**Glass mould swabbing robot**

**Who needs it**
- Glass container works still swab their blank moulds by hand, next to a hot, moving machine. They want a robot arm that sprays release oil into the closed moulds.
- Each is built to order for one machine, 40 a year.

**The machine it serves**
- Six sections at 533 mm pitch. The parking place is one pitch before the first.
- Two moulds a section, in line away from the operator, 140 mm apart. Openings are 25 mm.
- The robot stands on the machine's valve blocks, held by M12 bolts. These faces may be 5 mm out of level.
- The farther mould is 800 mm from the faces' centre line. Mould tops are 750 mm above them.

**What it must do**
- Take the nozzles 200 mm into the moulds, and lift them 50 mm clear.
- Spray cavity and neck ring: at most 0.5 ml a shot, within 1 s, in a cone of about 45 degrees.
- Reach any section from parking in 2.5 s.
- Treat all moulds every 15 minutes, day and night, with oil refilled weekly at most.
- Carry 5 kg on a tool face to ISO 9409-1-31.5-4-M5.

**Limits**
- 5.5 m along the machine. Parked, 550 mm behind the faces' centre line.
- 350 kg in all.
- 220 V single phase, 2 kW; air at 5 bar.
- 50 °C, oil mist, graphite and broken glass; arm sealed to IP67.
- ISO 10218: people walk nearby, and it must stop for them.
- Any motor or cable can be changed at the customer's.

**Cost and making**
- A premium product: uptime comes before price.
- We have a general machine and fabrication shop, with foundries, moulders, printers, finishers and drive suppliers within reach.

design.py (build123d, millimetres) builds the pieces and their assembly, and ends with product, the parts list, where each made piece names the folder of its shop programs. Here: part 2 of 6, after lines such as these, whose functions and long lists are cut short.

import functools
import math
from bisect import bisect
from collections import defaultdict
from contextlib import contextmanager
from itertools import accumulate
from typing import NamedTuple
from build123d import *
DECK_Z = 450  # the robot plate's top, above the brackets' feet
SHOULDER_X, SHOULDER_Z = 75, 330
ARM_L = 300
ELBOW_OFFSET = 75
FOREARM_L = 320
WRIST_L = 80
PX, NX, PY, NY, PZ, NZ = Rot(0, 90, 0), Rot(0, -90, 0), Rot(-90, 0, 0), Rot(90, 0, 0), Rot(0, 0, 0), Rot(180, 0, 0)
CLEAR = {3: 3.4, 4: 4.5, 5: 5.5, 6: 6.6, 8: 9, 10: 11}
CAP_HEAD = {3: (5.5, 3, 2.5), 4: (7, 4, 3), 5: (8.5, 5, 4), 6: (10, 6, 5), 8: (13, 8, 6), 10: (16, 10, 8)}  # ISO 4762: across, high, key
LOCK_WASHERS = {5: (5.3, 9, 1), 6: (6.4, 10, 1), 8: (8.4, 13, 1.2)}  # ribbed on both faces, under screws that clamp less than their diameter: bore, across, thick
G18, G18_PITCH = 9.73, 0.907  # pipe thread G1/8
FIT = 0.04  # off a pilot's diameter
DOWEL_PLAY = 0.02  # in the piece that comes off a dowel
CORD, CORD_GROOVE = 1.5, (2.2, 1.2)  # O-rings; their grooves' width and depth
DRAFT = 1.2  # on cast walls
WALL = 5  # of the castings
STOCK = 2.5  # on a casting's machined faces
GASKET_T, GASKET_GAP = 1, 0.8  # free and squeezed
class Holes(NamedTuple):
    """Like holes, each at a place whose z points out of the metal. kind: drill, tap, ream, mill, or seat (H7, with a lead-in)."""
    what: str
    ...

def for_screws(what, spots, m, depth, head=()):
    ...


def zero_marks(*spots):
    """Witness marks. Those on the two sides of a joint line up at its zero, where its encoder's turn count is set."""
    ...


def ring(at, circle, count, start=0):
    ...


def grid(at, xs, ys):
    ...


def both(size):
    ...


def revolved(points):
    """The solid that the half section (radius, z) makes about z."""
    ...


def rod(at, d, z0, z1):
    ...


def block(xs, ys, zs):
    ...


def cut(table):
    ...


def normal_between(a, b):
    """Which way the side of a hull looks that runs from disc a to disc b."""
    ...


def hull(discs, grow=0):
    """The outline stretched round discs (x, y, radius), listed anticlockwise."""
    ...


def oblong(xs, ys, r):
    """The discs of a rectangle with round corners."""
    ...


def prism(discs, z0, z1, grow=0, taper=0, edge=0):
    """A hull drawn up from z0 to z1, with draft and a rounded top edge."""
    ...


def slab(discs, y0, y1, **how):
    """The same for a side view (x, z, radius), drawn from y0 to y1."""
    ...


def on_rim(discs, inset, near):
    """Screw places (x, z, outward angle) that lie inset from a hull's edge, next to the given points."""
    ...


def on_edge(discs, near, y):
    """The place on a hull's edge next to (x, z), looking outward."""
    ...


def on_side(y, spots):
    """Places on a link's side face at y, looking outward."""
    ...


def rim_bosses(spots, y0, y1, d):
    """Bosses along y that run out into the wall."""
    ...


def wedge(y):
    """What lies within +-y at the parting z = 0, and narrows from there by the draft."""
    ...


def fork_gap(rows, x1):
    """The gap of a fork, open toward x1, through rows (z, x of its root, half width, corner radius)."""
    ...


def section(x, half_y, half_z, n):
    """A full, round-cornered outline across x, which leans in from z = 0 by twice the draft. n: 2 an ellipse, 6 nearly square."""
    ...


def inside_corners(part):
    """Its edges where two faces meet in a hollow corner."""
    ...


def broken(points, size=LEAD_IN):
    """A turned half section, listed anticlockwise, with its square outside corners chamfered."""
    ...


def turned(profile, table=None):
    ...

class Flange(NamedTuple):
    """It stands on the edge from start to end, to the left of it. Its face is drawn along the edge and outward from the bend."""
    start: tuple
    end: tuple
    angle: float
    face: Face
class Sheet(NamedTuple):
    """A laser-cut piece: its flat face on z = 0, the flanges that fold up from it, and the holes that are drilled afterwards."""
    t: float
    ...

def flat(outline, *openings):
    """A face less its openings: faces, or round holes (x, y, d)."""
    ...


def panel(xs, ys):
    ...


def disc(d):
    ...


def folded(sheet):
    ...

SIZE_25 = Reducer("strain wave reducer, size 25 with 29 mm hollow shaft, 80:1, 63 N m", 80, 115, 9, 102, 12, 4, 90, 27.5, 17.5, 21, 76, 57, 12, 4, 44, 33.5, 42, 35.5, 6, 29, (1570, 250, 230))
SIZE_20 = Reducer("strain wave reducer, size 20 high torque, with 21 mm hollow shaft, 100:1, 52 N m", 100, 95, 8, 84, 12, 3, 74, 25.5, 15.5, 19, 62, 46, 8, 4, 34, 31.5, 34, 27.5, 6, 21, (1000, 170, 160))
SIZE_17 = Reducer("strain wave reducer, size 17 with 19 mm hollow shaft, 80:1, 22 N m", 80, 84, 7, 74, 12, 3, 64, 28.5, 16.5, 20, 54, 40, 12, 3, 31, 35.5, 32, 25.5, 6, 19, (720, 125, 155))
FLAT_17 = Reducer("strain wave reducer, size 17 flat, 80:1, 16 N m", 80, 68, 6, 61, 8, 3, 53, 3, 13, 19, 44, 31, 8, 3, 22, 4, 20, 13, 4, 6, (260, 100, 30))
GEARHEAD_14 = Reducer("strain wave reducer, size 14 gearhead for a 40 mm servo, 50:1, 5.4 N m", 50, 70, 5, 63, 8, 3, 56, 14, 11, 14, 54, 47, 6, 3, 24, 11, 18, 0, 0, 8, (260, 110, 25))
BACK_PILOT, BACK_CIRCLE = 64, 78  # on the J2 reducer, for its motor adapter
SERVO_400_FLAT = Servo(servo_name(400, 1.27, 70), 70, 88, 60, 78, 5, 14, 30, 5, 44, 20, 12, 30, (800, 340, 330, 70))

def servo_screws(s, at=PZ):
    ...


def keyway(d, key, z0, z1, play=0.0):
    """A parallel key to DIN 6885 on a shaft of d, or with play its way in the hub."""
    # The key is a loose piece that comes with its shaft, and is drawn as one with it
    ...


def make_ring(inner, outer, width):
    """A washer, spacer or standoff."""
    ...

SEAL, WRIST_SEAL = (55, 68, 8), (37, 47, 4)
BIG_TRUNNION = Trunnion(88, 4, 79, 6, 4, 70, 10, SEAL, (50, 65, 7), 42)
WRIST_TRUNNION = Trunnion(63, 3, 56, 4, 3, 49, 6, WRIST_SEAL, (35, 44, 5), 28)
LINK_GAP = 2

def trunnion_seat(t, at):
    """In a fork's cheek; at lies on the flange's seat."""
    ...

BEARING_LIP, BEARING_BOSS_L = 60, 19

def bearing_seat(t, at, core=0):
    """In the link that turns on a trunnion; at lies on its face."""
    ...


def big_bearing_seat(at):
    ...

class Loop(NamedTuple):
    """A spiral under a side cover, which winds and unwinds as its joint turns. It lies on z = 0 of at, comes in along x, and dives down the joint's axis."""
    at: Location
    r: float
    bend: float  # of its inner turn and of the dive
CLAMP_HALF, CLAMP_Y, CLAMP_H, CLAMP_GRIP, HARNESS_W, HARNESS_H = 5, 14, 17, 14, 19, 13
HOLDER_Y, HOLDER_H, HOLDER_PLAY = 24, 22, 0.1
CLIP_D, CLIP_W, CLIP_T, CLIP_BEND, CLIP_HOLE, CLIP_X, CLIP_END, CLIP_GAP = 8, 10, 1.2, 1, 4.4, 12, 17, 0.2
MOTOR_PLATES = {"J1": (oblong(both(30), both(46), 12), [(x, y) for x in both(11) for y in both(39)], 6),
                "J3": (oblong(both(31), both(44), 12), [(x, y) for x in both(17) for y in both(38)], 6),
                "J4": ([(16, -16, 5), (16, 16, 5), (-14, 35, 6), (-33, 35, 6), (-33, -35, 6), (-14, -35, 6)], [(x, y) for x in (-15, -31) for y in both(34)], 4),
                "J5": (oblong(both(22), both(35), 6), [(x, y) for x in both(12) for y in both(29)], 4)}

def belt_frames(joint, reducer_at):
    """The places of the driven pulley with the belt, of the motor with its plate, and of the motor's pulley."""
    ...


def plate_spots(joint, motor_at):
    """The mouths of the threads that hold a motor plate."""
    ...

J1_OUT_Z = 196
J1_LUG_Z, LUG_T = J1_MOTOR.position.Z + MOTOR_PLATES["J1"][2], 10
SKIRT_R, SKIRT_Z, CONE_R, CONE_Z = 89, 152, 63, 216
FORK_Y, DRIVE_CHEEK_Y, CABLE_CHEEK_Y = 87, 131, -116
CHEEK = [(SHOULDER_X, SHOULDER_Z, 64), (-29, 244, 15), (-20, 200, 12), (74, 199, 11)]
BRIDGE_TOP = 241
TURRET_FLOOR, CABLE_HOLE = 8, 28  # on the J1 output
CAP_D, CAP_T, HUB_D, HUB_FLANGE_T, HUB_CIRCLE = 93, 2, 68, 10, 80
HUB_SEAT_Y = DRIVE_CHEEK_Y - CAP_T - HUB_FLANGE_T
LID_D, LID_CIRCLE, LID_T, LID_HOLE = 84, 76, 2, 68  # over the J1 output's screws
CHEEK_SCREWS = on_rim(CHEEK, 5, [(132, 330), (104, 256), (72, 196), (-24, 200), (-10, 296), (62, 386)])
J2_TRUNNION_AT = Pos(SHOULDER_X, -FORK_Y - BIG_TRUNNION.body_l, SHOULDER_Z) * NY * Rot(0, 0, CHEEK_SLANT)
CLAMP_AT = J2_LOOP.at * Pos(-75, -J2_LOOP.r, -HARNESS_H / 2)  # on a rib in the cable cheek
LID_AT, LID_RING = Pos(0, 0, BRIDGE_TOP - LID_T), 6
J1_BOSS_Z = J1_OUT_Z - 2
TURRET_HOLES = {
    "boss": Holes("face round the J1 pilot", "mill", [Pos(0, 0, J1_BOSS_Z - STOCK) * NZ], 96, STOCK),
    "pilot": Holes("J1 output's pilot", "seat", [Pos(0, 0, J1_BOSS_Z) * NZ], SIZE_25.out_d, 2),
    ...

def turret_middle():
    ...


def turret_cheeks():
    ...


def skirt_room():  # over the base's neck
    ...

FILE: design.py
@functools.cache
def turret_room():  # the cables' way through bridge and cheeks
    axis, floor = Pos(SHOULDER_X, 0, SHOULDER_Z) * PY, J1_OUT_Z + TURRET_FLOOR
    trunnion_y, open_y = J2_TRUNNION_AT.position.Y - STOCK, CABLE_CHEEK_Y - STOCK - 1
    with BuildPart() as room:
        add([slab(CHEEK, FORK_Y + WALL, DRIVE_CHEEK_Y - WALL, grow=-WALL - 0.5, edge=4), slab(CHEEK, -FORK_Y - WALL, open_y, grow=-WALL - 0.5)])
        add(slab([(58, BRIDGE_TOP - WALL - 4, 4), (-32, BRIDGE_TOP - WALL - 5, 5), (-23, floor + 4, 4), (58, floor + 4, 4)], -FORK_Y - 10, FORK_Y + 10))
        add(rod(LID_AT, LID_D + 8, -LID_RING, LID_T), mode=Mode.SUBTRACT)
        add(rod(PZ, LID_HOLE, floor, BRIDGE_TOP + 1))
        add(rod(PZ, LID_HOLE + 4, floor - 1, floor + STOCK), mode=Mode.SUBTRACT)
        add(rod(PZ, CABLE_HOLE - 2 * STOCK, J1_BOSS_Z - STOCK - 1, floor + STOCK + 1))
        add(axis * revolved([(0, FORK_Y), (40, FORK_Y), (40, 98), (47, 104), (47, 110), (51, 114), (66, 114), (66, DRIVE_CHEEK_Y), (0, DRIVE_CHEEK_Y)]), mode=Mode.SUBTRACT)
        add([rod(axis, BIG_TRUNNION.flange + 4, trunnion_y, -FORK_Y), *rim_bosses(CHEEK_SCREWS, -FORK_Y, open_y, 10)], mode=Mode.SUBTRACT)
        add(CLAMP_AT * prism([(0, y, 4) for y in both(CLAMP_Y)], CLAMP_AT.position.Y + FORK_Y, 0), mode=Mode.SUBTRACT)
        add([rod(axis, HUB_D - 2 * STOCK, FORK_Y - 1, DRIVE_CHEEK_Y + 1), rod(axis, BIG_TRUNNION.body - 2 * STOCK, trunnion_y - 1, 1 - FORK_Y)])
    return room.part


def make_turret():
    with BuildPart() as turret:
        add([turret_middle(), *turret_cheeks()])
        add([turret_room(), skirt_room()], mode=Mode.SUBTRACT)
        add([block(both(100), both(100), (SKIRT_Z - 10, SKIRT_Z)), block((-60, 150), (CABLE_CHEEK_Y - 10, CABLE_CHEEK_Y), (170, 400))], mode=Mode.SUBTRACT)
        cut(TURRET_HOLES)
    return turret.part


def round_face(d, circle, start, m, *openings):
    return flat(disc(d), *[(*tuple(at.position)[:2], CLEAR[m]) for at in ring(PZ, circle, 4, start)], *openings)


def turret_lid():
    return Sheet(LID_T, round_face(LID_D, LID_CIRCLE, 45, 3))


def make_turret_lid():
    return folded(turret_lid())


def shoulder_cap():
    return Sheet(CAP_T, round_face(CAP_D, HUB_CIRCLE, 0, 4))


def make_shoulder_cap():
    return folded(shoulder_cap())


def lid_gasket():
    return Sheet(GASKET_T, round_face(LID_D, LID_CIRCLE, 45, 3, disc(LID_HOLE)))


def make_lid_gasket():
    return folded(lid_gasket())


def cap_gasket():
    return Sheet(GASKET_T, round_face(CAP_D, HUB_CIRCLE, 0, 4, disc(HUB_D - 2)))


def make_cap_gasket():
    return folded(cap_gasket())


J2_OUT_Y = FORK_Y - 1
HUB_L, HUB_BORE, HUB_SINK = HUB_SEAT_Y - J2_OUT_Y, 34, 8  # under the cap
HUB_PROFILE = broken([(HUB_BORE / 2, -HUB_L - 2.5), ((SIZE_25.recess - FIT) / 2, -HUB_L - 2.5), ((SIZE_25.recess - FIT) / 2, -HUB_L), ((HUB_D - FIT) / 2, -HUB_L), ((HUB_D - FIT) / 2, 0),
                      (CAP_D / 2, 0), (CAP_D / 2, HUB_FLANGE_T), (HUB_BORE / 2, HUB_FLANGE_T)])
HUB_HOLES = {"output": for_screws("screws to the J2 output", ring(Pos(0, 0, HUB_FLANGE_T), SIZE_25.out_circle, SIZE_25.out_count), 4, HUB_FLANGE_T + HUB_L, (8, HUB_SINK)),
             "cheek": for_screws("screws to the cheek", ring(Pos(0, 0, HUB_FLANGE_T), HUB_CIRCLE, 8, 22.5), 5, HUB_FLANGE_T, (9.5, 5.5)),
             "cap": Holes("cap's screws", "tap", ring(Pos(0, 0, HUB_FLANGE_T), HUB_CIRCLE, 4), 4, HUB_FLANGE_T, True)}


def make_shoulder_hub():
    return turned(HUB_PROFILE, HUB_HOLES)


# ---------------------------------------------------------------- side covers and their gaskets
class Cover(NamedTuple):
    """A bevelled cast shell on a link's side face at y, with its screws in open recesses. Its rim is milled flat for the gasket."""
    shape: list
    y: float
    high: float
    bevel: float
    screws: list
    m: int
    rim: float


COVER_GRIP, COVER_WALL = 5, 2


def cover_body(c, inset):
    """Solid, from the gasket outward: a straight band, then the bevel with rounded edges."""
    side = 1 if c.y > 0 else -1
    y0, y1 = c.y + side * (GASKET_GAP - bool(inset)), c.y + side * (GASKET_GAP + c.high - inset)
    bevel = c.bevel - 0.6 * inset
    with BuildPart() as body:
        add(slab(c.shape, y0, y1, grow=-inset))
        chamfer(body.faces().sort_by(Axis.Y)[-1 if side > 0 else 0].edges(), bevel)
        if not inset:
            fillet([e for e in body.edges() if e.bounding_box().size.Y < 0.01 and abs(e.center().Y - y0) > 1], 4)
    return body.part


def make_cover(c):
    side = 1 if c.y > 0 else -1
    y0, across = c.y + side * GASKET_GAP, CAP_HEAD[c.m][0] + 1.5
    with BuildPart() as room:
        add(cover_body(c, COVER_WALL))
        add(rim_bosses(c.screws, y0 - 2 * side, y0 + side * c.high, across + 2 * COVER_WALL), mode=Mode.SUBTRACT)
    with BuildPart() as cover:
        add(cover_body(c, 0))
        add(room.part, mode=Mode.SUBTRACT)
        add(rim_bosses(c.screws, y0 + side * COVER_GRIP, y0 + side * (c.high + 1), across), mode=Mode.SUBTRACT)
        cut({"screws": cover_screws(c)})
    return cover.part


def cover_screws(c):
    return for_screws("cover's screws", on_side(c.y + math.copysign(GASKET_GAP + COVER_GRIP, c.y), c.screws), c.m, COVER_GRIP)


def gasket(shape, screws, m, rim):
    with BuildSketch() as inside:
        add(hull(shape, -rim))
        with Locations(*[spot[:2] for spot in screws]):
            Circle(m + 1.5, mode=Mode.SUBTRACT)
    return Sheet(GASKET_T, flat(hull(shape), inside.sketch, *[(x, z, m + 0.3) for x, z, *_ in screws]))


def cover_gasket(c):
    return gasket(c.shape, c.screws, c.m, c.rim)


def make_cover_gasket(c):
    return folded(cover_gasket(c))


CHEEK_COVER = Cover([(x, z, r - 0.6) for x, z, r in CHEEK], CABLE_CHEEK_Y, 16, 8, CHEEK_SCREWS, 4, 5)

# ---------------------------------------------------------------- upper arm, about the J2 axis
BARREL_R, BARREL_Y = 63, FORK_Y - LINK_GAP
NECK = [(12, 78, 58, 6), (34, 74, 54.5, 5.5), (56, 67, 49.5, 5), (78, 63, 46, 4.6), (100, 64, 44.5, 4.6), (122, 69, 44, 4.8), (144, 74, 44, 5), (166, 78, 44.5, 5.4), (188, 80, 46, 6), (210, 81, 48, 6), (232, 81, 50, 6)]  # x, half width, half height, fullness
MEMBER = [(ARM_L, 0, 56), (104, 39, 15), (97, 0, 16), (112, -39, 15)]
MEMBER_Y, BELT_SIDE_Y, CABLE_SIDE_Y = 62, 102, -88
CROTCH_X, CROTCH_R, NECK_BLEND = 188, 24, 12
MEMBER_SCREWS = on_rim(MEMBER, 4.5, [(334, 39), (211, 50), (100, 48), (85, -6), (106, -49), (211, -50), (334, -39)])
BELT_COVER = Cover(MEMBER, BELT_SIDE_Y, 21, 12, MEMBER_SCREWS, 4, 5)
CABLE_COVER = Cover(MEMBER, CABLE_SIDE_Y, 17, 11, MEMBER_SCREWS, 4, 5)
J2_AT = Pos(0, J2_OUT_Y - SIZE_25.out_z, 0) * PY
J2_SEAT_Y, J2_RING = J2_AT.position.Y, 11
ELBOW_Y = MEMBER_Y - LINK_GAP
J3_OUT_Y = ELBOW_Y - 2
J3_AT = Pos(ARM_L, J3_OUT_Y + SIZE_20.out_z, 0) * NY * Rot(0, 0, 180)
J3_SEAT_Y = J3_AT.position.Y - SIZE_20.flange
J3_BELT, J3_MOTOR, J3_PULLEY = belt_frames("J3", J3_AT)
J3_LEDGE_Y, J3_MOTOR_X = J3_MOTOR.position.Y, J3_MOTOR.position.X
J3_LEDGE_FACE = oblong((J3_MOTOR_X - 34, J3_MOTOR_X + 34), both(45.5), 13)
J3_TRUNNION_AT = Pos(ARM_L, -MEMBER_Y - BIG_TRUNNION.body_l, 0) * NY
J3_LOOP = Loop(Pos(ARM_L, CABLE_SIDE_Y - 3, 0) * NY, 36, 19)
MEMBER_FLOOR_Y = MEMBER_Y + WALL + 1
HOLDER_AT = Pos(CROTCH_X, -MEMBER_FLOOR_Y, -15) * NY  # in the cable side member
BARREL_HOLES = [(2, 20), (2, 41), (19, 20)]  # degrees toward the neck, y
SEAM_Y, SEAM_W, SEAM_DEPTH = 65, 2.4, 0.8  # round the barrel's free half

ARM_HOLES = {
    "drive end": Holes("barrel's drive end", "mill", [Pos(0, BARREL_Y + STOCK + 2, 0) * PY], 2 * BARREL_R + 4, STOCK + 2, cored=SIZE_25.od - 2 * STOCK),
    "J2 recess": Holes("recess for the J2 reducer's flange", "mill", [Pos(0, BARREL_Y, 0) * PY], SIZE_25.od + 1, BARREL_Y - J2_SEAT_Y, cored=SIZE_25.body - 2 * STOCK),
    "J2 bore": Holes("J2 reducer's bore", "seat", [J2_AT], SIZE_25.body, J2_RING, True, cored=SIZE_25.body - 2 * STOCK),
    "J2 screws": Holes("J2 reducer's screws", "tap", ring(J2_AT, SIZE_25.circle, SIZE_25.count), SIZE_25.m, J2_RING, True),
    "J3 recess": Holes("recess for the J3 reducer's flange", "mill", [Pos(ARM_L, BELT_SIDE_Y, 0) * PY], SIZE_20.od + 1, BELT_SIDE_Y - J3_SEAT_Y, cored=SIZE_20.body - 2 * STOCK),
    "J3 bore": Holes("J3 reducer's bore", "seat", [Pos(ARM_L, J3_SEAT_Y, 0) * PY], SIZE_20.body, J3_SEAT_Y - MEMBER_Y, True, cored=SIZE_20.body - 2 * STOCK),
    "J3 screws": Holes("J3 reducer's screws", "tap", ring(Pos(ARM_L, J3_SEAT_Y, 0) * PY, SIZE_20.circle, SIZE_20.count), SIZE_20.m, J3_SEAT_Y - MEMBER_Y, True),
    "plate": Holes("J3 motor plate's screws", "tap", plate_spots("J3", J3_MOTOR), 4, LUG_T, True),
    "belt cover": Holes("belt cover's screws", "tap", on_side(BELT_SIDE_Y, MEMBER_SCREWS), 4, 9),
    "cable end": Holes("barrel's cable end", "mill", [Pos(0, -BARREL_Y - STOCK - 2, 0) * NY], 2 * BARREL_R + 4, STOCK + 2, cored=BEARING_LIP - 2 * STOCK),
    **big_bearing_seat(Pos(0, -BARREL_Y, 0) * NY),
    **trunnion_seat(BIG_TRUNNION, J3_TRUNNION_AT),
    "cable cover": Holes("cable cover's screws", "tap", on_side(CABLE_SIDE_Y, MEMBER_SCREWS), 4, 9),
    "holder": Holes("connector holder's screws", "tap", grid(HOLDER_AT, [0], both(HOLDER_Y)), 3, 7),
    "barrel": Holes("blind holes on the barrel", "drill", [Rot(0, -turn, 0) * Pos(0, y, -BARREL_R) * NZ for turn, y in BARREL_HOLES], 4, 2.5),
    "marks": zero_marks(Pos(0, BARREL_Y - 4, -BARREL_R) * NZ, Pos(ARM_L + MEMBER[0][2], MEMBER_Y + 10, 0) * PX)}


def arm_gap():
    rows = [(0, CROTCH_X, MEMBER_Y, CROTCH_R), (34, CROTCH_X - 1, MEMBER_Y + 0.8, CROTCH_R), (43, CROTCH_X - 5, MEMBER_Y + 1, CROTCH_R), (49, CROTCH_X - 16, MEMBER_Y + 1.2, CROTCH_R), (60, CROTCH_X - 40, MEMBER_Y + 1.5, CROTCH_R)]
    return fork_gap([(-z, *rest) for z, *rest in rows[:0:-1]] + rows, ARM_L + 120)


@functools.cache
def arm_outside():
    with BuildPart() as outside:
        add(Solid.make_loft([section(*row) for row in NECK]))
        add(rod(PY, 2 * BARREL_R, *both(BARREL_Y + STOCK + 2)) & wedge(BARREL_Y + STOCK + 1))
        fillet(inside_corners(outside.part), NECK_BLEND)
        for side, face in ((1, BELT_SIDE_Y), (-1, CABLE_SIDE_Y)):
            add(slab(MEMBER, face + side * STOCK, side * MEMBER_Y, edge=6))
        add(arm_gap(), mode=Mode.SUBTRACT)
        fillet(inside_corners(outside.part), 3)
        seam = PY * revolved([(BARREL_R - SEAM_DEPTH, SEAM_Y), (BARREL_R + SEAM_DEPTH, SEAM_Y - SEAM_W), (BARREL_R + SEAM_DEPTH, SEAM_Y + SEAM_W)])
        add(seam & block((-2 * BARREL_R, 0), both(BARREL_Y), both(2 * BARREL_R)), mode=Mode.SUBTRACT)
    return outside.part


@functools.cache
def arm_room():  # the hollows for the J2 and J3 drives
    inner, end = BARREL_R - WALL, BARREL_Y + STOCK + 2
    lip, boss = BEARING_LIP / 2 - STOCK, SEAL[1] / 2 + WALL
    elbow = Pos(ARM_L, 0, 0) * PY
    window = oblong((J3_MOTOR_X - 43, J3_MOTOR_X + 33), both(32.5), 5)  # the motor goes in with its plug on
    with BuildPart() as belt_side:
        add(slab(MEMBER, MEMBER_FLOOR_Y, BELT_SIDE_Y + STOCK + 1, grow=-WALL))
        add([*rim_bosses(MEMBER_SCREWS, MEMBER_Y, BELT_SIDE_Y + 10, 9), rod(elbow, SIZE_20.od + 3, MEMBER_Y, J3_SEAT_Y + STOCK)], mode=Mode.SUBTRACT)
        add([block((J3_MOTOR_X - 50, J3_MOTOR_X + 26), (J3_LEDGE_Y - LUG_T, J3_LEDGE_Y + STOCK), (s * 32.5, s * 60)) for s in both(1)], mode=Mode.SUBTRACT)
    with BuildPart() as cable_side:
        add(slab(MEMBER, -MEMBER_FLOOR_Y, CABLE_SIDE_Y - STOCK - 1, grow=-WALL))
        add([*rim_bosses(MEMBER_SCREWS, -MEMBER_Y, CABLE_SIDE_Y - 10, 9), rod(elbow, BIG_TRUNNION.flange + 4, J3_TRUNNION_AT.position.Y - STOCK, -MEMBER_Y)], mode=Mode.SUBTRACT)
    with BuildPart() as room:
        add(Solid.make_loft([section(x, min(y, 68) - WALL - 0.5, z - WALL, n) for x, y, z, n in NECK[:8]] + [section(CROTCH_X - WALL - 4, 62, 39, 5.4)]))
        add(PY * revolved([(0, -end), (lip, -end), (lip, BEARING_BOSS_L - BARREL_Y), (boss - 2, BEARING_BOSS_L - BARREL_Y), (boss + 2, WALL + 2 - BARREL_Y), (boss + 5, WALL - BARREL_Y), (inner - 3, WALL - BARREL_Y),
                           (inner, WALL + 3 - BARREL_Y), (inner, J2_SEAT_Y - J2_RING - 2), (inner - 2, J2_SEAT_Y - J2_RING), (SIZE_25.body / 2 - STOCK, J2_SEAT_Y - J2_RING), (SIZE_25.body / 2 - STOCK, J2_SEAT_Y + STOCK),
                           (SIZE_25.od / 2 - STOCK, J2_SEAT_Y + STOCK), (SIZE_25.od / 2 - STOCK, end), (0, end)]))
        add(PY * revolved([(SIZE_25.body / 2 - STOCK, J2_SEAT_Y - J2_RING), (BARREL_R, J2_SEAT_Y - J2_RING), (BARREL_R, end), (SIZE_25.od / 2 - STOCK, end), (SIZE_25.od / 2 - STOCK, J2_SEAT_Y + STOCK), (SIZE_25.body / 2 - STOCK, J2_SEAT_Y + STOCK)]), mode=Mode.SUBTRACT)
        add([belt_side.part, cable_side.part, slab(window, *both(MEMBER_Y + 12))])
        add([rod(elbow, SIZE_20.body - 2 * STOCK, MEMBER_Y - 1, J3_SEAT_Y + 5), rod(elbow, BIG_TRUNNION.body - 2 * STOCK, -MEMBER_Y - 15, 1 - MEMBER_Y)])
    return room.part


def make_upper_arm():
    with BuildPart() as arm:
        add(arm_outside())
        add(arm_room(), mode=Mode.SUBTRACT)
        add([block((75, 370), (y, 2 * y), both(70)) for y in (BELT_SIDE_Y, CABLE_SIDE_Y)], mode=Mode.SUBTRACT)
        add(slab(J3_LEDGE_FACE, J3_LEDGE_Y, BELT_SIDE_Y + 1), mode=Mode.SUBTRACT)
        cut(ARM_HOLES)
    return arm.part


# The J2 motor sits on the reducer's back. z = 0 is the adapter's motor face, and the coupling's seat on the input
ADAPTER_L, ADAPTER_D = 14.5, 89
COUPLING_D, COUPLING_T, COUPLING_GRIP, COUPLING_L = 44, 5.5, 2.5, 22
# Two set screws opposite the key take up its play. They are tightened through the adapter once the motor is in
COUPLING_SET_M, COUPLING_SET_L, COUPLING_SET_Z, COUPLING_SET_ANGLES, COUPLING_MOUTH, ADAPTER_ACCESS = 3, 6, -2.5, (150, 210), 3.2, 5
COUPLING_SET_R, COUPLING_Z = SERVO_400_FLAT.shaft / 2 + COUPLING_SET_L, ADAPTER_L + SIZE_25.depth - SIZE_25.in_z


def set_screw_spots(r, z=0):
    return [Rot(0, 0, angle) * Pos(r, 0, z + COUPLING_SET_Z) * PX for angle in COUPLING_SET_ANGLES]


ADAPTER_PROFILE = broken([(SERVO_400_FLAT.pilot / 2, 0), (ADAPTER_D / 2, 0), (ADAPTER_D / 2, ADAPTER_L), ((BACK_PILOT - FIT) / 2, ADAPTER_L), ((BACK_PILOT - FIT) / 2, ADAPTER_L + 2), (SERVO_400_FLAT.pilot / 2, ADAPTER_L + 2)])
ADAPTER_HOLES = {"reducer": for_screws("screws to the reducer", ring(NZ, BACK_CIRCLE, 4), 4, ADAPTER_L, (8, 4.5)),
                 "motor": Holes("motor's screws", "tap", servo_screws(SERVO_400_FLAT, NZ), SERVO_400_FLAT.m, ADAPTER_L, True),
                 "access": Holes("ways to the set screws", "drill", set_screw_spots(ADAPTER_D / 2, COUPLING_Z), ADAPTER_ACCESS, (ADAPTER_D - SERVO_400_FLAT.pilot) / 2, True)}
COUPLING_KEYWAY = keyway(SERVO_400_FLAT.shaft, SERVO_400_FLAT.key, -COUPLING_T, COUPLING_L, 0.035)  # DIN 6885, width D10: the motor slides in blind
COUPLING_PROFILE = broken([(SERVO_400_FLAT.shaft / 2, -COUPLING_T), (COUPLING_D / 2, -COUPLING_T), (COUPLING_D / 2, 0), ((SIZE_25.bore - FIT) / 2, 0), ((SIZE_25.bore - FIT) / 2, COUPLING_L), (SERVO_400_FLAT.shaft / 2, COUPLING_L)])
COUPLING_HOLES = {"input": for_screws("screws to the reducer's input", ring(Pos(0, 0, -COUPLING_T) * NZ, SIZE_25.in_circle, SIZE_25.in_count), 3, COUPLING_T, (6, COUPLING_T - COUPLING_GRIP)),
                  "mouths": Holes("set screws' mouths", "drill", set_screw_spots(COUPLING_D / 2), COUPLING_MOUTH, COUPLING_D / 2 - COUPLING_SET_R),
                  "set": Holes("set screws", "tap", set_screw_spots(COUPLING_SET_R), COUPLING_SET_M, COUPLING_SET_L, True)}


def make_motor_adapter():
    return turned(ADAPTER_PROFILE, ADAPTER_HOLES)


def make_coupling():
    with BuildPart() as coupling:
        add(turned(COUPLING_PROFILE, COUPLING_HOLES))
        add(COUPLING_KEYWAY, mode=Mode.SUBTRACT)
    return coupling.part


# ---------------------------------------------------------------- elbow, about the J3 axis
ELBOW_FRONT_X, ELBOW_BACK_X, ELBOW_EDGE = 76, -46, 10
ELBOW_SHAPE = [(0, 0, 58), (68, 32, 12), (68, 138, 12), (30, 134, 16), (-52, 52, 30), (-63, 12, 18)]
ELBOW_OPENING, ELBOW_SCREWS = oblong(both(43), (-16, 86), 8), [(y, z) for y in both(50) for z in (-17, 74)]  # seen from behind: y, z
J4_AT = Pos(ELBOW_FRONT_X, 0, ELBOW_OFFSET) * PX
J4_RING, J3_WALL = 9, 9
J4_BELT, J4_MOTOR, J4_PULLEY = belt_frames("J4", J4_AT)
J4_LUG_X = J4_MOTOR.position.X + MOTOR_PLATES["J4"][2]
J4_LUG_FACE = oblong(both(42.5), (37, 72), 6.5)
GUIDE_AT = Pos(43, ELBOW_Y, 121) * PY  # the hose guide's foot
GUIDE_SCREWS = ([-7], both(9))
BEHIND = Plane((0, 0, 0), x_dir=(0, -1, 0), z_dir=(-1, 0, 0)).location  # a view from behind: -y, z

ELBOW_HOLES = {
    "J4 bore": Holes("J4 reducer's bore", "seat", [J4_AT], SIZE_17.body, J4_RING, True, cored=SIZE_17.body - 2 * STOCK),
    "J4 screws": Holes("J4 reducer's screws", "tap", ring(J4_AT, SIZE_17.circle, SIZE_17.count), SIZE_17.m, J4_RING, True),
    "J3 pilot": Holes("J3 output's pilot", "seat", [Pos(0, ELBOW_Y, 0) * PY], SIZE_20.out_d, ELBOW_Y - J3_OUT_Y),
    "J3 screws": for_screws("J3 output's screws", ring(Pos(0, J3_OUT_Y, 0) * PY, SIZE_20.out_circle, SIZE_20.out_count), 4, J3_WALL + STOCK),
    "guide": Holes("hose guide's screws", "tap", grid(GUIDE_AT, *GUIDE_SCREWS), 4, WALL, True),
    **big_bearing_seat(Pos(0, -ELBOW_Y, 0) * NY),
    "J3 heads": Holes("face for the J3 screws' heads", "mill", [Pos(0, J3_OUT_Y - J3_WALL - STOCK, 0) * NY], 56, STOCK),
    "plate": Holes("J4 motor plate's screws", "tap", plate_spots("J4", J4_MOTOR), 4, LUG_T, True),
    "cover": Holes("cover's screws", "tap", [Pos(ELBOW_BACK_X, y, z) * NX for y, z in ELBOW_SCREWS], 4, 8),
    "spare": Holes("spare fixing, shut by a screw", "tap", [Pos(24, ELBOW_Y, 63) * PY], 5, 9),
    "marks": zero_marks(Pos(0, ELBOW_Y, MEMBER[0][2] + 4) * PY, J4_AT * Pos(-54, 0, 0))}


@functools.cache
def elbow_body(inset=0):
    with BuildPart() as body:
        add([slab(ELBOW_SHAPE, 0, side * (ELBOW_Y - inset), grow=-inset, taper=DRAFT, edge=ELBOW_EDGE - inset) for side in both(1)])
    return body.part


@functools.cache
def elbow_room():  # the hollow for the J4 drive
    lip, boss, back = BEARING_LIP / 2 - STOCK, SEAL[1] / 2 + WALL, ELBOW_BACK_X + 6
    with BuildPart() as room:
        add(elbow_body(WALL))
        add([block((-100, back), both(70), both(200)), block((ELBOW_FRONT_X - J4_RING, 100), both(70), both(200))], mode=Mode.SUBTRACT)
        add([rod(PY, SIZE_20.out_d + 6, J3_OUT_Y - J3_WALL - STOCK, ELBOW_Y), rod(PY, 2 * boss, -ELBOW_Y, BEARING_BOSS_L - ELBOW_Y)], mode=Mode.SUBTRACT)
        add([BEHIND * prism(oblong(sorted((s * 27, s * 65)), (38, 68), 4), -J4_LUG_X - LUG_T, STOCK - J4_LUG_X) for s in both(1)], mode=Mode.SUBTRACT)
        add([rod(Pos(back, y, z) * PX, 12, -1, 6) for y, z in ELBOW_SCREWS], mode=Mode.SUBTRACT)
        add([BEHIND * prism(ELBOW_OPENING, -back - 1, STOCK + 1 - ELBOW_BACK_X), rod(PY, 2 * lip, -ELBOW_Y - 1, BEARING_BOSS_L + 1 - ELBOW_Y), rod(J4_AT, SIZE_17.body - 2 * STOCK, -J4_RING - 1, 6)])
    return room.part


def make_elbow():
    with BuildPart() as elbow:
        add(elbow_body())
        add([block((-100, ELBOW_BACK_X), both(70), both(200)), block((ELBOW_FRONT_X, 100), both(70), both(200))], mode=Mode.SUBTRACT)
        add(elbow_room(), mode=Mode.SUBTRACT)
        add(BEHIND * prism(J4_LUG_FACE, -J4_LUG_X, STOCK + 1 - J4_LUG_X), mode=Mode.SUBTRACT)
        cut(ELBOW_HOLES)
    return elbow.part


ELBOW_COVER_SCREWS = for_screws("cover's screws", [Pos(ELBOW_BACK_X - GASKET_GAP - COVER_GRIP, y, z) * NX for y, z in ELBOW_SCREWS], 4, COVER_GRIP)


def make_elbow_cover():
    front = ELBOW_BACK_X - GASKET_GAP
    with BuildPart() as room:
        add(elbow_body(COVER_WALL))
        add([BEHIND * prism([(y, z, 7), (y * 1.3, z, 7)], -front - 1, 100) for y, z in ELBOW_SCREWS], mode=Mode.SUBTRACT)
    with BuildPart() as cover:
        add(elbow_body())
        add([room.part, block((front, 100), both(70), both(200))], mode=Mode.SUBTRACT)
        add([BEHIND * prism([(y, z, 4.5), (y * 1.3, z, 4.5)], COVER_GRIP - front, 100) for y, z in ELBOW_SCREWS], mode=Mode.SUBTRACT)
        cut({"screws": ELBOW_COVER_SCREWS})
    return cover.part


def elbow_gasket():
    return Sheet(GASKET_T, flat(hull(oblong(both(59), (-34, 94), 12)), hull(ELBOW_OPENING), *[(y, z, 4.3) for y, z in ELBOW_SCREWS]))


def make_elbow_gasket():
    return folded(elbow_gasket())


GUIDE_T, GUIDE_HALF, GUIDE_REACH, GROMMET_HOLE = 3, 17, 54, 26


def hose_guide():
    """An angle on the elbow's side, with an eye for the hoses."""
    foot = flat(panel((-15, 8), both(GUIDE_HALF)), *[(x, y, CLEAR[4]) for x in GUIDE_SCREWS[0] for y in GUIDE_SCREWS[1]])
    eye = GUIDE_REACH - 2 * GUIDE_T
    with BuildSketch() as leg:
        add(panel((0, 2 * GUIDE_HALF), (0, eye)))
        with Locations((GUIDE_HALF, eye)):
            Circle(GUIDE_HALF)
            Circle(GROMMET_HOLE / 2, mode=Mode.SUBTRACT)
    return Sheet(GUIDE_T, foot, (Flange((8, GUIDE_HALF), (8, -GUIDE_HALF), 90, leg.sketch.face()),), GUIDE_T)


def make_hose_guide():
    return folded(hose_guide())


# ---------------------------------------------------------------- forearm, about the J4 axis; x counts from the J3 axis
ROOT_X, FOREARM_Y, WRIST_FORK_Y, FOREARM_CROTCH_X = ELBOW_FRONT_X + LINK_GAP, 50, 37, 262
FOREARM_SIDE = [(FOREARM_L, 0, 43), (ROOT_X + 12, 36.5, 12), (ROOT_X + 12, -36.5, 12)]

FOREARM_BLANK = [FOREARM_SIDE[0], (ROOT_X + 0.5, 45.7, 3), (ROOT_X - 2, 0, 2), (ROOT_X + 0.5, -45.7, 3)]
FOREARM_SCREWS = on_rim(FOREARM_SIDE, 4, [(x, s * z) for s in both(1) for x, z in ((84, 40), (193, 42), (259, 40), (298, 39), (346, 29))])
FOREARM_COVER = Cover(FOREARM_SIDE, FOREARM_Y, 15.5, 8, FOREARM_SCREWS, 3, 4.5)
J4_OUT_X = ELBOW_FRONT_X + SIZE_17.out_z
SHAFT_D, SHAFT_BORE, SHAFT_L, SHAFT_FLOOR, SHAFT_SCREWS, HUB_FACE_Y = 60, 47, 32, 5, (9, 27), 39
SHAFT_DOWEL_Z, SHAFT_DOWEL_L, DOWEL_D, SHAFT_GROOVE_Z, SHAFT_O_RING = sum(SHAFT_SCREWS) / 2, 20, 5, 1, 57  # the dowel clocks the forearm, and stands out for pliers
J5_OUT_Y = WRIST_FORK_Y - 7
J5_AT = Pos(FOREARM_L, J5_OUT_Y + FLAT_17.out_z, 0) * NY * Rot(0, 0, 180)
J5_SEAT_Y = J5_AT.position.Y - FLAT_17.flange
J5_BELT, J5_MOTOR, J5_PULLEY = belt_frames("J5", J5_AT)
J5_LEDGE_Y, J5_MOTOR_X = J5_MOTOR.position.Y, J5_MOTOR.position.X
J5_LEDGE_FACE = oblong((J5_MOTOR_X - 25, J5_MOTOR_X + 25), both(36), 7)
J5_TRUNNION_AT = Pos(FOREARM_L, -WRIST_FORK_Y - WRIST_TRUNNION.body_l, 0) * NY
J5_LOOP = Loop(Pos(FOREARM_L, -FOREARM_Y - 7, 0) * NY, 29, 16.5)
CLIP_SEAT, CLIP_LUG_D, CLIP_LUG_T = Pos(160, 3 - FOREARM_Y, -33) * NY, 11, 6  # a lug for the J6 leads' clip
CLIP_AT = CLIP_SEAT * Rot(0, 0, -90) * Pos(-CLIP_X, 0)
SHAFT_SPOTS = [(J4_OUT_X + x, 0) for x in SHAFT_SCREWS]

ROOF_SLOPE = 90 - math.degrees(normal_between(FOREARM_BLANK[0], FOREARM_BLANK[1]))
ROOF_AT = Pos(FOREARM_L, 0, 0) * Rot(0, ROOF_SLOPE, 0) * Pos(-112, 0, FOREARM_SIDE[0][2])
STAY_SCREWS = (both(9), [8])

FOREARM_HOLES = {
    "stay": Holes("valve stay's screws", "tap", grid(ROOF_AT, *STAY_SCREWS), 4, WALL, True),
    "flange": Holes("room for the J4 reducer's flange", "mill", [Pos(ROOT_X, 0, 0) * NX], SIZE_17.od + 2, 10, cored=SIZE_17.od + 2 - 2 * STOCK),
    "body": Holes("room for the J4 reducer's body", "mill", [Pos(ROOT_X + 10, 0, 0) * NX], SIZE_17.body + 2, 6, cored=SHAFT_D - 2 * STOCK),
    "shaft": Holes("J4 shaft's bore", "seat", [Pos(ROOT_X + 16, 0, 0) * NX], SHAFT_D, J4_OUT_X + SHAFT_L - ROOT_X - 16, cored=SHAFT_D - 2 * STOCK),
    **{f"shaft faces {s}": Holes("faces for the shaft screws", "mill", on_side(s * (HUB_FACE_Y + 2), SHAFT_SPOTS), 10, 2) for s in both(1)},
    **{f"shaft screws {s}": for_screws("shaft screws", on_side(s * HUB_FACE_Y, SHAFT_SPOTS), 5, HUB_FACE_Y - SHAFT_D / 2) for s in both(1)},
    "dowel": Holes("shaft's dowel", "ream", on_side(HUB_FACE_Y + 2, [(J4_OUT_X + SHAFT_DOWEL_Z, 0)]), DOWEL_D, HUB_FACE_Y + 2 - SHAFT_D / 2, True),
    "marks": zero_marks(ROOF_AT * Pos(-124, 0, 0), Pos(FOREARM_L, WRIST_FORK_Y + 5, 0) * Rot(0, ROOF_SLOPE, 0) * Pos(0, 0, FOREARM_SIDE[0][2])),
    "J5 recess": Holes("recess for the J5 reducer's flange", "mill", [Pos(FOREARM_L, FOREARM_Y, 0) * PY], FLAT_17.od + 1, FOREARM_Y - J5_SEAT_Y, cored=FLAT_17.body - 2 * STOCK),
    "J5 bore": Holes("J5 reducer's bore", "seat", [Pos(FOREARM_L, J5_SEAT_Y, 0) * PY], FLAT_17.body, J5_SEAT_Y - WRIST_FORK_Y, True, cored=FLAT_17.body - 2 * STOCK),
    "J5 screws": Holes("J5 reducer's screws", "tap", ring(Pos(FOREARM_L, J5_SEAT_Y, 0) * PY, FLAT_17.circle, FLAT_17.count), 3, J5_SEAT_Y - WRIST_FORK_Y, True),
    "plate": Holes("J5 motor plate's screws", "tap", plate_spots("J5", J5_MOTOR), 4, LUG_T, True),
    **trunnion_seat(WRIST_TRUNNION, J5_TRUNNION_AT),
    "clip": Holes("P-clip's screw", "tap", [CLIP_SEAT], 4, CLIP_LUG_T, True),
    **{f"cover {s}": Holes("cover's screws", "tap", on_side(s * FOREARM_Y, FOREARM_SCREWS), 3, 7) for s in both(1)}}


def forearm_gap(grow=0):
    rows = [(0, FOREARM_CROTCH_X, WRIST_FORK_Y), (18, FOREARM_CROTCH_X - 1, WRIST_FORK_Y + 0.4), (56, FOREARM_CROTCH_X - 44, WRIST_FORK_Y + 1.2)]
    rows = [(z, x - grow * (1 + bool(z) * 0.5), half + grow, 5 + grow) for z, x, half in rows]
    return fork_gap([(-z, *rest) for z, *rest in rows[:0:-1]] + rows, FOREARM_L + 100)


@functools.cache
def forearm_outside():
    with BuildPart() as outside:
        add(slab(FOREARM_BLANK, *both(FOREARM_Y + STOCK)))
        add(forearm_gap(), mode=Mode.SUBTRACT)
    return outside.part


@functools.cache
def forearm_room():  # the hub for the J4 shaft and the hollow for the J5 drive
    side, wrist = FOREARM_Y + STOCK + 1, Pos(FOREARM_L, 0, 0) * PY
    hub_end, core, mouth = J4_OUT_X + SHAFT_L, SHAFT_D / 2 - STOCK, SIZE_17.od / 2 + 1 - STOCK
    neck, collar = SHAFT_D / 2 + WALL, SIZE_17.body / 2 + 9  # the collar leaves 8 mm round the recess for the reducer's body
    hub = [(0, ROOT_X), (collar, ROOT_X), (collar, J4_OUT_X - 1), (neck, J4_OUT_X + 8), (neck, hub_end + 4), (0, hub_end + 4)]
    with BuildPart() as room:
        add(slab([FOREARM_SIDE[0], (ROOT_X + 22, 38, 10), (ROOT_X + 22, -38, 10)], *both(side), grow=-4.5))
        add([forearm_gap(WALL), *rim_bosses(FOREARM_SCREWS, FOREARM_Y - 13, side, 8), *rim_bosses(FOREARM_SCREWS, 13 - FOREARM_Y, -side, 8)], mode=Mode.SUBTRACT)
        add([PX * revolved(hub), slab([(ROOT_X, 0, 8), (SHAFT_SPOTS[1][0], 0, 8)], *both(HUB_FACE_Y + 2))], mode=Mode.SUBTRACT)
        add([rod(wrist, FLAT_17.od + 3, WRIST_FORK_Y, J5_SEAT_Y + STOCK), rod(wrist, FLAT_17.od + 3, J5_TRUNNION_AT.position.Y - STOCK, -WRIST_FORK_Y)], mode=Mode.SUBTRACT)
        add([block((J5_MOTOR_X - 20, J5_MOTOR_X + 20), (J5_LEDGE_Y - LUG_T, J5_LEDGE_Y + STOCK), (s * 23, s * 50)) for s in both(1)], mode=Mode.SUBTRACT)
        add(CLIP_SEAT * prism([(0, y, CLIP_LUG_D / 2) for y in both(CLIP_X)], -CLIP_LUG_T, 0), mode=Mode.SUBTRACT)
        add(PX * revolved([(0, ROOT_X - 6), (mouth, ROOT_X - 6), (mouth, ROOT_X + 10 - STOCK), (core + 3, ROOT_X + 10 - STOCK), (core, ROOT_X + 16 - STOCK), (core, hub_end - STOCK),
                           (core - 3, hub_end - STOCK), (core - 3, hub_end + 5), (0, hub_end + 5)]))
        add([rod(wrist, FLAT_17.body - 2 * STOCK, WRIST_FORK_Y - 1, side), rod(wrist, WRIST_TRUNNION.body - 2 * STOCK, -side, 1 - WRIST_FORK_Y)])
    return room.part


def make_forearm():
    with BuildPart() as forearm:
        add(forearm_outside())
        add(forearm_room(), mode=Mode.SUBTRACT)
        add([block((0, ROOT_X), both(70), both(70)), *[block((0, 400), (s * FOREARM_Y, s * 70), both(70)) for s in both(1)]], mode=Mode.SUBTRACT)
        add(slab(J5_LEDGE_FACE, J5_LEDGE_Y, FOREARM_Y + 1), mode=Mode.SUBTRACT)
        cut(FOREARM_HOLES)
    return forearm.part


# The hollow J4 shaft; z = 0 is the reducer's output face
SHAFT_PROFILE = broken([(9, 0), (SIZE_17.out_d / 2, 0), (SIZE_17.out_d / 2, -2), ((SHAFT_D - FIT) / 2, -2), ((SHAFT_D - FIT) / 2, SHAFT_L), (SHAFT_BORE / 2, SHAFT_L), (SHAFT_BORE / 2, SHAFT_FLOOR), (9, SHAFT_FLOOR)])
SHAFT_HOLES = {"output": for_screws("screws to the J4 output", ring(Pos(0, 0, SHAFT_FLOOR), SIZE_17.out_circle, SIZE_17.out_count), 3, SHAFT_FLOOR),
               "dowel": Holes("forearm's dowel", "ream", [Pos(0, SHAFT_D / 2, SHAFT_DOWEL_Z) * PY], DOWEL_D + DOWEL_PLAY, (SHAFT_D - SHAFT_BORE) / 2, True),
               "forearm": Holes("forearm's screws", "tap", [Pos(0, s * SHAFT_D / 2, z) * way for s, way in ((1, PY), (-1, NY)) for z in SHAFT_SCREWS], 5, (SHAFT_D - SHAFT_BORE) / 2, True)}


def cord_groove(d, z):
    """For an O-ring on a shaft of d, from z upward."""
    return Pos(0, 0, z) * make_ring(d - 2 * CORD_GROOVE[1], d + 1, CORD_GROOVE[0])


def make_forearm_shaft():
    groove = cord_groove(SHAFT_D, SHAFT_GROOVE_Z)
    with BuildPart() as shaft:
        add(turned(SHAFT_PROFILE, SHAFT_HOLES))
        add(groove, mode=Mode.SUBTRACT)
    return shaft.part


# ---------------------------------------------------------------- wrist, about the J5 axis
WRIST_Y, NOSE_D, NOSE_X = WRIST_FORK_Y - LINK_GAP, 69, 37
WRIST_SIDE = [(64, 34.5, 4), (-26, 14, 15), (-26, -14, 15), (64, -34.5, 4)]  # cut off at the nose
FLANGE_T = 12
J6_AT = Pos(WRIST_L - FLANGE_T - GEARHEAD_14.out_z, 0, 0) * PX * Rot(0, 0, -90)
J6_SEAT_X, J6_MOTOR_X = J6_AT.position.X, J6_AT.position.X - GEARHEAD_14.depth
MOTOR_POCKET, POCKET_END_X, J5_WALL = oblong(both(24), both(21), 10), -35, 5
WRIST_LIP_Y = WRIST_SEAL[2] + WRIST_TRUNNION.bearing[2] - WRIST_Y
WRIST_HOLES = {
    "J6 bore": Holes("J6 reducer's bore", "seat", [J6_AT], GEARHEAD_14.body, GEARHEAD_14.depth + 1),
    "J6 screws": Holes("J6 reducer's screws", "tap", ring(J6_AT, GEARHEAD_14.circle, GEARHEAD_14.count), 3, 8),
    "J5 pilot": Holes("J5 output's pilot", "seat", [Pos(0, WRIST_Y, 0) * PY], FLAT_17.out_d, WRIST_Y - J5_OUT_Y),
    "J5 screws": for_screws("J5 output's screws", ring(Pos(0, J5_OUT_Y, 0) * PY, FLAT_17.out_circle, FLAT_17.out_count), 3, J5_WALL + 1),
    **bearing_seat(WRIST_TRUNNION, Pos(0, -WRIST_Y, 0) * NY),
    "J5 heads": Holes("way to the J5 screws and the J6 plug, and the screws' face", "mill", [Pos(0, WRIST_LIP_Y, 0) * NY], 40.5, J5_OUT_Y - J5_WALL - WRIST_LIP_Y),
    "marks": zero_marks(on_edge(WRIST_SIDE, (3, 32), WRIST_Y - 3), Pos(NOSE_X + 3, 0, NOSE_D / 2))}  # the second lines up with the tool flange's dowel


def make_wrist():
    with BuildPart() as wrist:
        add(slab(WRIST_SIDE, *both(WRIST_Y)))
        split(bisect_by=Plane.YZ.offset(NOSE_X), keep=Keep.BOTTOM)
        add(rod(PX, NOSE_D, NOSE_X, J6_SEAT_X))
        add(BEHIND * prism(MOTOR_POCKET, -J6_MOTOR_X, -POCKET_END_X), mode=Mode.SUBTRACT)
        cut(WRIST_HOLES)
    return wrist.part


# Tool flange to ISO 9409-1-31.5-4-M5; z = 0 is its face
ISO_PILOT, ISO_RECESS, ISO_CIRCLE, DOWEL_L = 40, 20, 31.5, 10
FLANGE_PROFILE = broken([(0, -FLANGE_T - 2.5), ((GEARHEAD_14.recess - FIT) / 2, -FLANGE_T - 2.5), ((GEARHEAD_14.recess - FIT) / 2, -FLANGE_T), (27.5, -FLANGE_T), (27.5, -8), ((ISO_PILOT - FIT) / 2, -8),
                         ((ISO_PILOT - FIT) / 2, 0), (ISO_RECESS / 2, 0), (ISO_RECESS / 2, -4), (0, -4)])
FLANGE_HOLES = {"output": for_screws("screws to the J6 output", ring(Pos(0, 0, -8), GEARHEAD_14.out_circle, GEARHEAD_14.out_count), 3, FLANGE_T - 8),
                "tool": Holes("tool's screws", "tap", ring(PZ, ISO_CIRCLE, 4, 45), 5, FLANGE_T, True),
                "vent": Holes("dowel's vent", "drill", ring(PZ, ISO_CIRCLE, 1, -90), DOWEL_D - 0.2, FLANGE_T, True),
                "dowel": Holes("dowel", "ream", ring(PZ, ISO_CIRCLE, 1, -90), DOWEL_D, DOWEL_L / 2)}


def make_tool_flange():
    return turned(FLANGE_PROFILE, FLANGE_HOLES)


# ---------------------------------------------------------------- spray tool, about the flange's face
TOOL_PLATE, TOOL_PLATE_X = oblong(both(31), (-54, 25), 3), (-3, 9)
BAR_Y, BAR_Z, BAR_END_X = (16, 26), (-53, -7), 274
MOULD_PITCH = 140
LANCE_X, LANCE_Y = (122, 122 + MOULD_PITCH), 2
HEAD_HALF, HEAD_Y, HEAD_GROOVE = 10, (-8, 18), 2
LANCE_D, LANCE_BORE, LANCE_L, LANCE_THREAD, NOZZLE_THREAD, NOZZLE_L, ORIFICE = 14, 8, 244, 12, 10, 16, 1.5
BAR_MID_Z, BAR_MID_Y = sum(BAR_Z) / 2, sum(BAR_Y) / 2
ON_FLANGE = PX * Rot(0, 0, -90)
BAR_SCREWS = [(BAR_MID_Y, z) for z in (-25, -39)]
BAR_DOWELS, BAR_DOWEL_L, BAR_DOWEL_DEPTH = [(BAR_MID_Y, BAR_MID_Z + z) for z in both(17)], 16, 10  # they put the nozzles back within 0.3 mm when a bar is changed
TOOL_PLATE_HOLES = {
    "pilot": Holes("flange's pilot", "seat", [Pos(TOOL_PLATE_X[0], 0, 0) * NX], ISO_PILOT, -TOOL_PLATE_X[0]),
    "bar": for_screws("bar's screws", [Pos(TOOL_PLATE_X[0], y, z) * NX for y, z in BAR_SCREWS], 5, TOOL_PLATE_X[1] - TOOL_PLATE_X[0]),
    "bar dowels": Holes("bar's dowels", "ream", [Pos(TOOL_PLATE_X[1], y, z) * PX for y, z in BAR_DOWELS], DOWEL_D + DOWEL_PLAY, TOOL_PLATE_X[1] - TOOL_PLATE_X[0], True),
    "vent": Holes("dowel's vent", "drill", [Pos(0, 0, ISO_CIRCLE / 2) * NX], DOWEL_D - 0.2, TOOL_PLATE_X[1], True),
    "dowel": Holes("dowel", "ream", [Pos(0, 0, ISO_CIRCLE / 2) * NX], DOWEL_D + DOWEL_PLAY, DOWEL_L / 2 + 0.5),
    "flange": for_screws("flange screws", ring(Pos(TOOL_PLATE_X[1], 0, 0) * PX, ISO_CIRCLE, 4, 45), 5, TOOL_PLATE_X[1], (9.5, CAP_HEAD[5][1] + LOCK_WASHERS[5][2]))}
BAR_HOLES = {"heads": for_screws("lance heads' screws", [Pos(x, BAR_Y[1], BAR_MID_Z) * PY for x in LANCE_X], 5, BAR_Y[1] - BAR_Y[0]),
             "plate": Holes("tool plate's screws", "tap", [Pos(TOOL_PLATE_X[1], y, z) * NX for y, z in BAR_SCREWS], 5, 12),
             "dowels": Holes("tool plate's dowels", "ream", [Pos(TOOL_PLATE_X[1], y, z) * NX for y, z in BAR_DOWELS], DOWEL_D, BAR_DOWEL_DEPTH)}
HEAD_H, SIDE_PORT_Z, SPIGOT_L, RELIEF_L, LANCE_PILOT_L = BAR_Z[1] - BAR_Z[0], 26, 11, 2, 6.5
HEAD_HOLES = {  # about the lance's axis, on the head's underside
    "pilot": Holes("lance's pilot", "seat", [NZ], LANCE_D, LANCE_PILOT_L),
    "lance": Holes("lance's thread", "tap", [Pos(0, 0, LANCE_PILOT_L) * NZ], LANCE_THREAD, SPIGOT_L, pitch=1),
    "top": Holes("top port, G1/8", "tap", [Pos(0, 0, HEAD_H)], G18, 8, pitch=G18_PITCH),
    "passage": Holes("passage for air and oil tube", "drill", [Pos(0, 0, HEAD_H)], LANCE_BORE, HEAD_H, True),
    "side": Holes("side port, G1/8", "tap", [Pos(-HEAD_HALF, 0, SIDE_PORT_Z) * NX], G18, 11, pitch=G18_PITCH),
    "bar": Holes("screw from the bar", "tap", [Pos(0, HEAD_Y[1] - LANCE_Y, HEAD_H / 2) * PY], 5, 7)}


def make_tool_plate():
    with BuildPart() as plate:
        add(BEHIND * prism(TOOL_PLATE, -TOOL_PLATE_X[1], -TOOL_PLATE_X[0]))
        cut(TOOL_PLATE_HOLES)
    return plate.part


def make_tool_bar():
    with BuildPart() as bar:
        add(block((TOOL_PLATE_X[1], BAR_END_X), BAR_Y, BAR_Z))
        add([block((x - HEAD_HALF - 0.05, x + HEAD_HALF + 0.05), (0, BAR_Y[0] + HEAD_GROOVE), BAR_Z) for x in LANCE_X], mode=Mode.SUBTRACT)  # keep the lances square
        cut(BAR_HOLES)
    return bar.part


def make_lance_head():
    with BuildPart() as head:
        add(block(both(HEAD_HALF), [y - LANCE_Y for y in HEAD_Y], (0, HEAD_H)))
        cut(HEAD_HOLES)
    return head.part


# The lance's shoulder and the nozzle's lie on z = 0. The lance is piloted in its head, seats on the pilot's floor and is sealed by an O-ring;
# the nozzle seats on a copper ring that its collar centres. Their threads
LANCE_O_RING, LANCE_GROOVE_Z, NOZZLE_COLLAR, NOZZLE_SEAL = 11, -4, 0.5, (10.2, 14, 1)  # DIN 7603
SPANNER, FLAT_L, LANCE_FLAT_Z = 12, 10, 30 - LANCE_L
MOUTH_L, ORIFICE_L, CHAMBER_D, CHAMBER_LEAD_IN, DRILL_POINT = 1, 0.8, 6, 0.7, 118
THROAT_Z = MOUTH_L + ORIFICE_L - NOZZLE_L
CHAMBER_Z = THROAT_Z + (CHAMBER_D - ORIFICE) / 2 / math.tan(math.radians(DRILL_POINT / 2))
LANCE_TAP_L, LANCE_DRILL_L = 11.5, 14


def spigot(thread, z=0):
    """From its relief at z to its end."""
    r = thread / 2
    return [(r - 0.75, z), (r - 0.75, z + RELIEF_L), (r, z + RELIEF_L), (r, SPIGOT_L - 0.75), (r - 0.75, SPIGOT_L)]


LANCE_PILOT = [(LANCE_D / 2, -LANCE_PILOT_L - 2), ((LANCE_D - FIT) / 2, -LANCE_PILOT_L - 1), ((LANCE_D - FIT) / 2, 0)]
LANCE_PROFILE = [(NOZZLE_THREAD / 2, -LANCE_L), (LANCE_D / 2, -LANCE_L), *LANCE_PILOT, *spigot(LANCE_THREAD), (LANCE_BORE / 2, SPIGOT_L), (LANCE_BORE / 2, LANCE_DRILL_L - LANCE_L),
                 (NOZZLE_THREAD / 2 - 0.5, LANCE_DRILL_L - LANCE_L), (NOZZLE_THREAD / 2 - 0.5, LANCE_TAP_L - LANCE_L), (NOZZLE_THREAD / 2, LANCE_TAP_L - LANCE_L)]
NOZZLE_PROFILE = [(ORIFICE / 2 + MOUTH_L, -NOZZLE_L), (4.5, -NOZZLE_L), (LANCE_D / 2, 4 - NOZZLE_L), (LANCE_D / 2, 0), (NOZZLE_THREAD / 2, 0), (NOZZLE_THREAD / 2, NOZZLE_COLLAR),
                  *spigot(NOZZLE_THREAD, NOZZLE_COLLAR), (CHAMBER_D / 2 + CHAMBER_LEAD_IN, SPIGOT_L), (CHAMBER_D / 2, SPIGOT_L - CHAMBER_LEAD_IN), (CHAMBER_D / 2, CHAMBER_Z),
                  (ORIFICE / 2, THROAT_Z), (ORIFICE / 2, MOUTH_L - NOZZLE_L)]


def with_flats(profile, z0):
    with BuildPart() as part:
        add(turned(profile))
        add([block(both(LANCE_D), (s * SPANNER / 2, s * LANCE_D), (z0, z0 + FLAT_L)) for s in both(1)], mode=Mode.SUBTRACT)
    return part.part


def make_lance():
    tube, groove = with_flats(LANCE_PROFILE, LANCE_FLAT_Z), cord_groove(LANCE_D, LANCE_GROOVE_Z)
    with BuildPart() as lance:
        add(tube)
        add(groove, mode=Mode.SUBTRACT)
    return lance.part


def make_nozzle():
    return with_flats(NOZZLE_PROFILE, -NOZZLE_L)


# The oil, 30 cSt, is atomised by air. The air comes down the lance's bore, 60 l/min at 4 bar, and four slanted holes in the insert's head spin it.
# The oil comes down a thin tube in that bore, through the tip valve and the insert's stem, and meets the air just ahead of the orifice, where this is at the speed of sound.
# With 1.5 g of air to 1 g of oil the drops are about 50 microns, in a cone of about 45 degrees. A dose of 0.45 ml in half a second gives a mould a film of 20 microns.
# The insert's head lies on the nozzle's end at z = 0, shut in by the step in the lance's bore, and the air presses it there
SWIRL_HEAD_D, SWIRL_HEAD_L, SWIRL_STEM, SWIRL_L, SWIRL_BORE, SWIRL_WALL, OIL_HOLE = 8.8, 3.4, 4.2, 23.4, 2.5, 1.5, 1
SWIRL_HOLE, SWIRL_R, SWIRL_SLANT = 1, 2.9, 35
OIL_TUBE_D, TIP_VALVE_D, TIP_VALVE_L, TIP_VALVE_NECK, TIP_VALVE_THREAD, TIP_VALVE_GRIP = 3, 5.5, 17, (4.4, 3), 3, 6
SWIRL_PROFILE = broken([(OIL_HOLE / 2, -SWIRL_L), (SWIRL_STEM / 2, -SWIRL_L), (SWIRL_STEM / 2, 0), (SWIRL_HEAD_D / 2, 0), (SWIRL_HEAD_D / 2, SWIRL_HEAD_L), (SWIRL_BORE / 2, SWIRL_HEAD_L),
                        (SWIRL_BORE / 2, SWIRL_WALL - SWIRL_L), (OIL_HOLE / 2, SWIRL_WALL - SWIRL_L)], 0.2)
SWIRL_RUN = SWIRL_HEAD_L / math.cos(math.radians(SWIRL_SLANT))
SWIRL_HOLES = {"air": Holes("swirl holes", "drill", [at * Rot(SWIRL_SLANT, 0, 0) * Pos(0, 0, SWIRL_RUN / 2) for at in ring(Pos(0, 0, SWIRL_HEAD_L / 2), 2 * SWIRL_R, 4)], SWIRL_HOLE, SWIRL_RUN, True),
               "valve": Holes("tip valve's thread", "tap", [Pos(0, 0, SWIRL_HEAD_L)], TIP_VALVE_THREAD, TIP_VALVE_THREAD + 1)}


def make_swirl_insert():
    return turned(SWIRL_PROFILE, SWIRL_HOLES)


def make_tip_valve():  # drawn without its poppet and spring
    """It stands on the insert, takes the oil tube in its top, and shuts the oil in right behind the nozzle."""
    thread, (neck, neck_l) = TIP_VALVE_THREAD, TIP_VALVE_NECK
    with BuildPart() as valve:
        add([rod(PZ, thread, -thread, 0), rod(PZ, neck, 0, neck_l), rod(PZ, TIP_VALVE_D, neck_l, TIP_VALVE_L)])
        add([rod(PZ, OIL_TUBE_D / 2, -thread, TIP_VALVE_L), rod(PZ, OIL_TUBE_D + 0.1, TIP_VALVE_L - TIP_VALVE_GRIP, TIP_VALVE_L)], mode=Mode.SUBTRACT)
        add([block(both(TIP_VALVE_D), (s * 2.5, s * TIP_VALVE_D), (neck_l, neck_l + 4)) for s in both(1)], mode=Mode.SUBTRACT)  # spanner flats
    return valve.part


# ---------------------------------------------------------------- rail
ROBOT_PLATE_T, CARRIAGE_T, BLOCK_H = 12, 15, 30
CARRIAGE_TOP, CARRIAGE_LOW = -ROBOT_PLATE_T, -ROBOT_PLATE_T - CARRIAGE_T  # from the deck
BEAM_X, BEAM_HALF, BEAM_H, BEAM_L, BEAM_START = -40, 110, 100, 2280, -350
BEAM_CELLS, BEAM_ROOF, BEAM_FLOOR = ((-104, -40), (-32, 32), (40, 104)), 12, 10
GUIDE_X, GUIDE_W, GUIDE_H, GUIDE_L, GUIDE_START, GUIDE_PITCH, SHOULDER_H, STRIP_T = 88, 20, 17.5, 4300, BEAM_START + 70, 60, 2, 0.3
GUIDE_Z = DECK_Z + CARRIAGE_LOW - BLOCK_H
BEAM_TOP_Z = GUIDE_Z + SHOULDER_H
BEAM_LOW_Z = BEAM_TOP_Z - BEAM_H
BEAM_YS = [BEAM_START + BEAM_L * (k + 0.5) for k in range(2)]
BRACKET_YS, BRACKET_ROWS, BRACKET_SCREWS, END_SCREWS = (-940, 0, 940), both(35), both(74), (both(36), (9, 90))
BRACKET_ROW_YS = [y + row for y in BRACKET_YS for row in BRACKET_ROWS]
JOINT_Y, SPLICE_T, SPLICE_HALF, SPLICE_SCREWS, SPLICE_DOWEL_Y, SPLICE_DOWEL_L = BEAM_START + BEAM_L, 11, 120, (both(80), (30, 90)), 30, 20
BLOCK_YS, BLOCK_SCREWS = (-95, 580), (both(16), both(18))
MODULE, PINION_TEETH, RACK_SIDE, RACK_START, RACK_L, RACK_PITCH = 2, 32, 24, BEAM_START + 600, 3600, 120
SEAT_HOLES_ZONE = 0.4  # across the zone that each screw hole in the guides' and the rack's seats lies in
RACK_SEAT = (-RACK_SIDE / 2, RACK_SIDE / 2 + 4)  # milled with the guides' seats; the rack's back lies on its shoulder
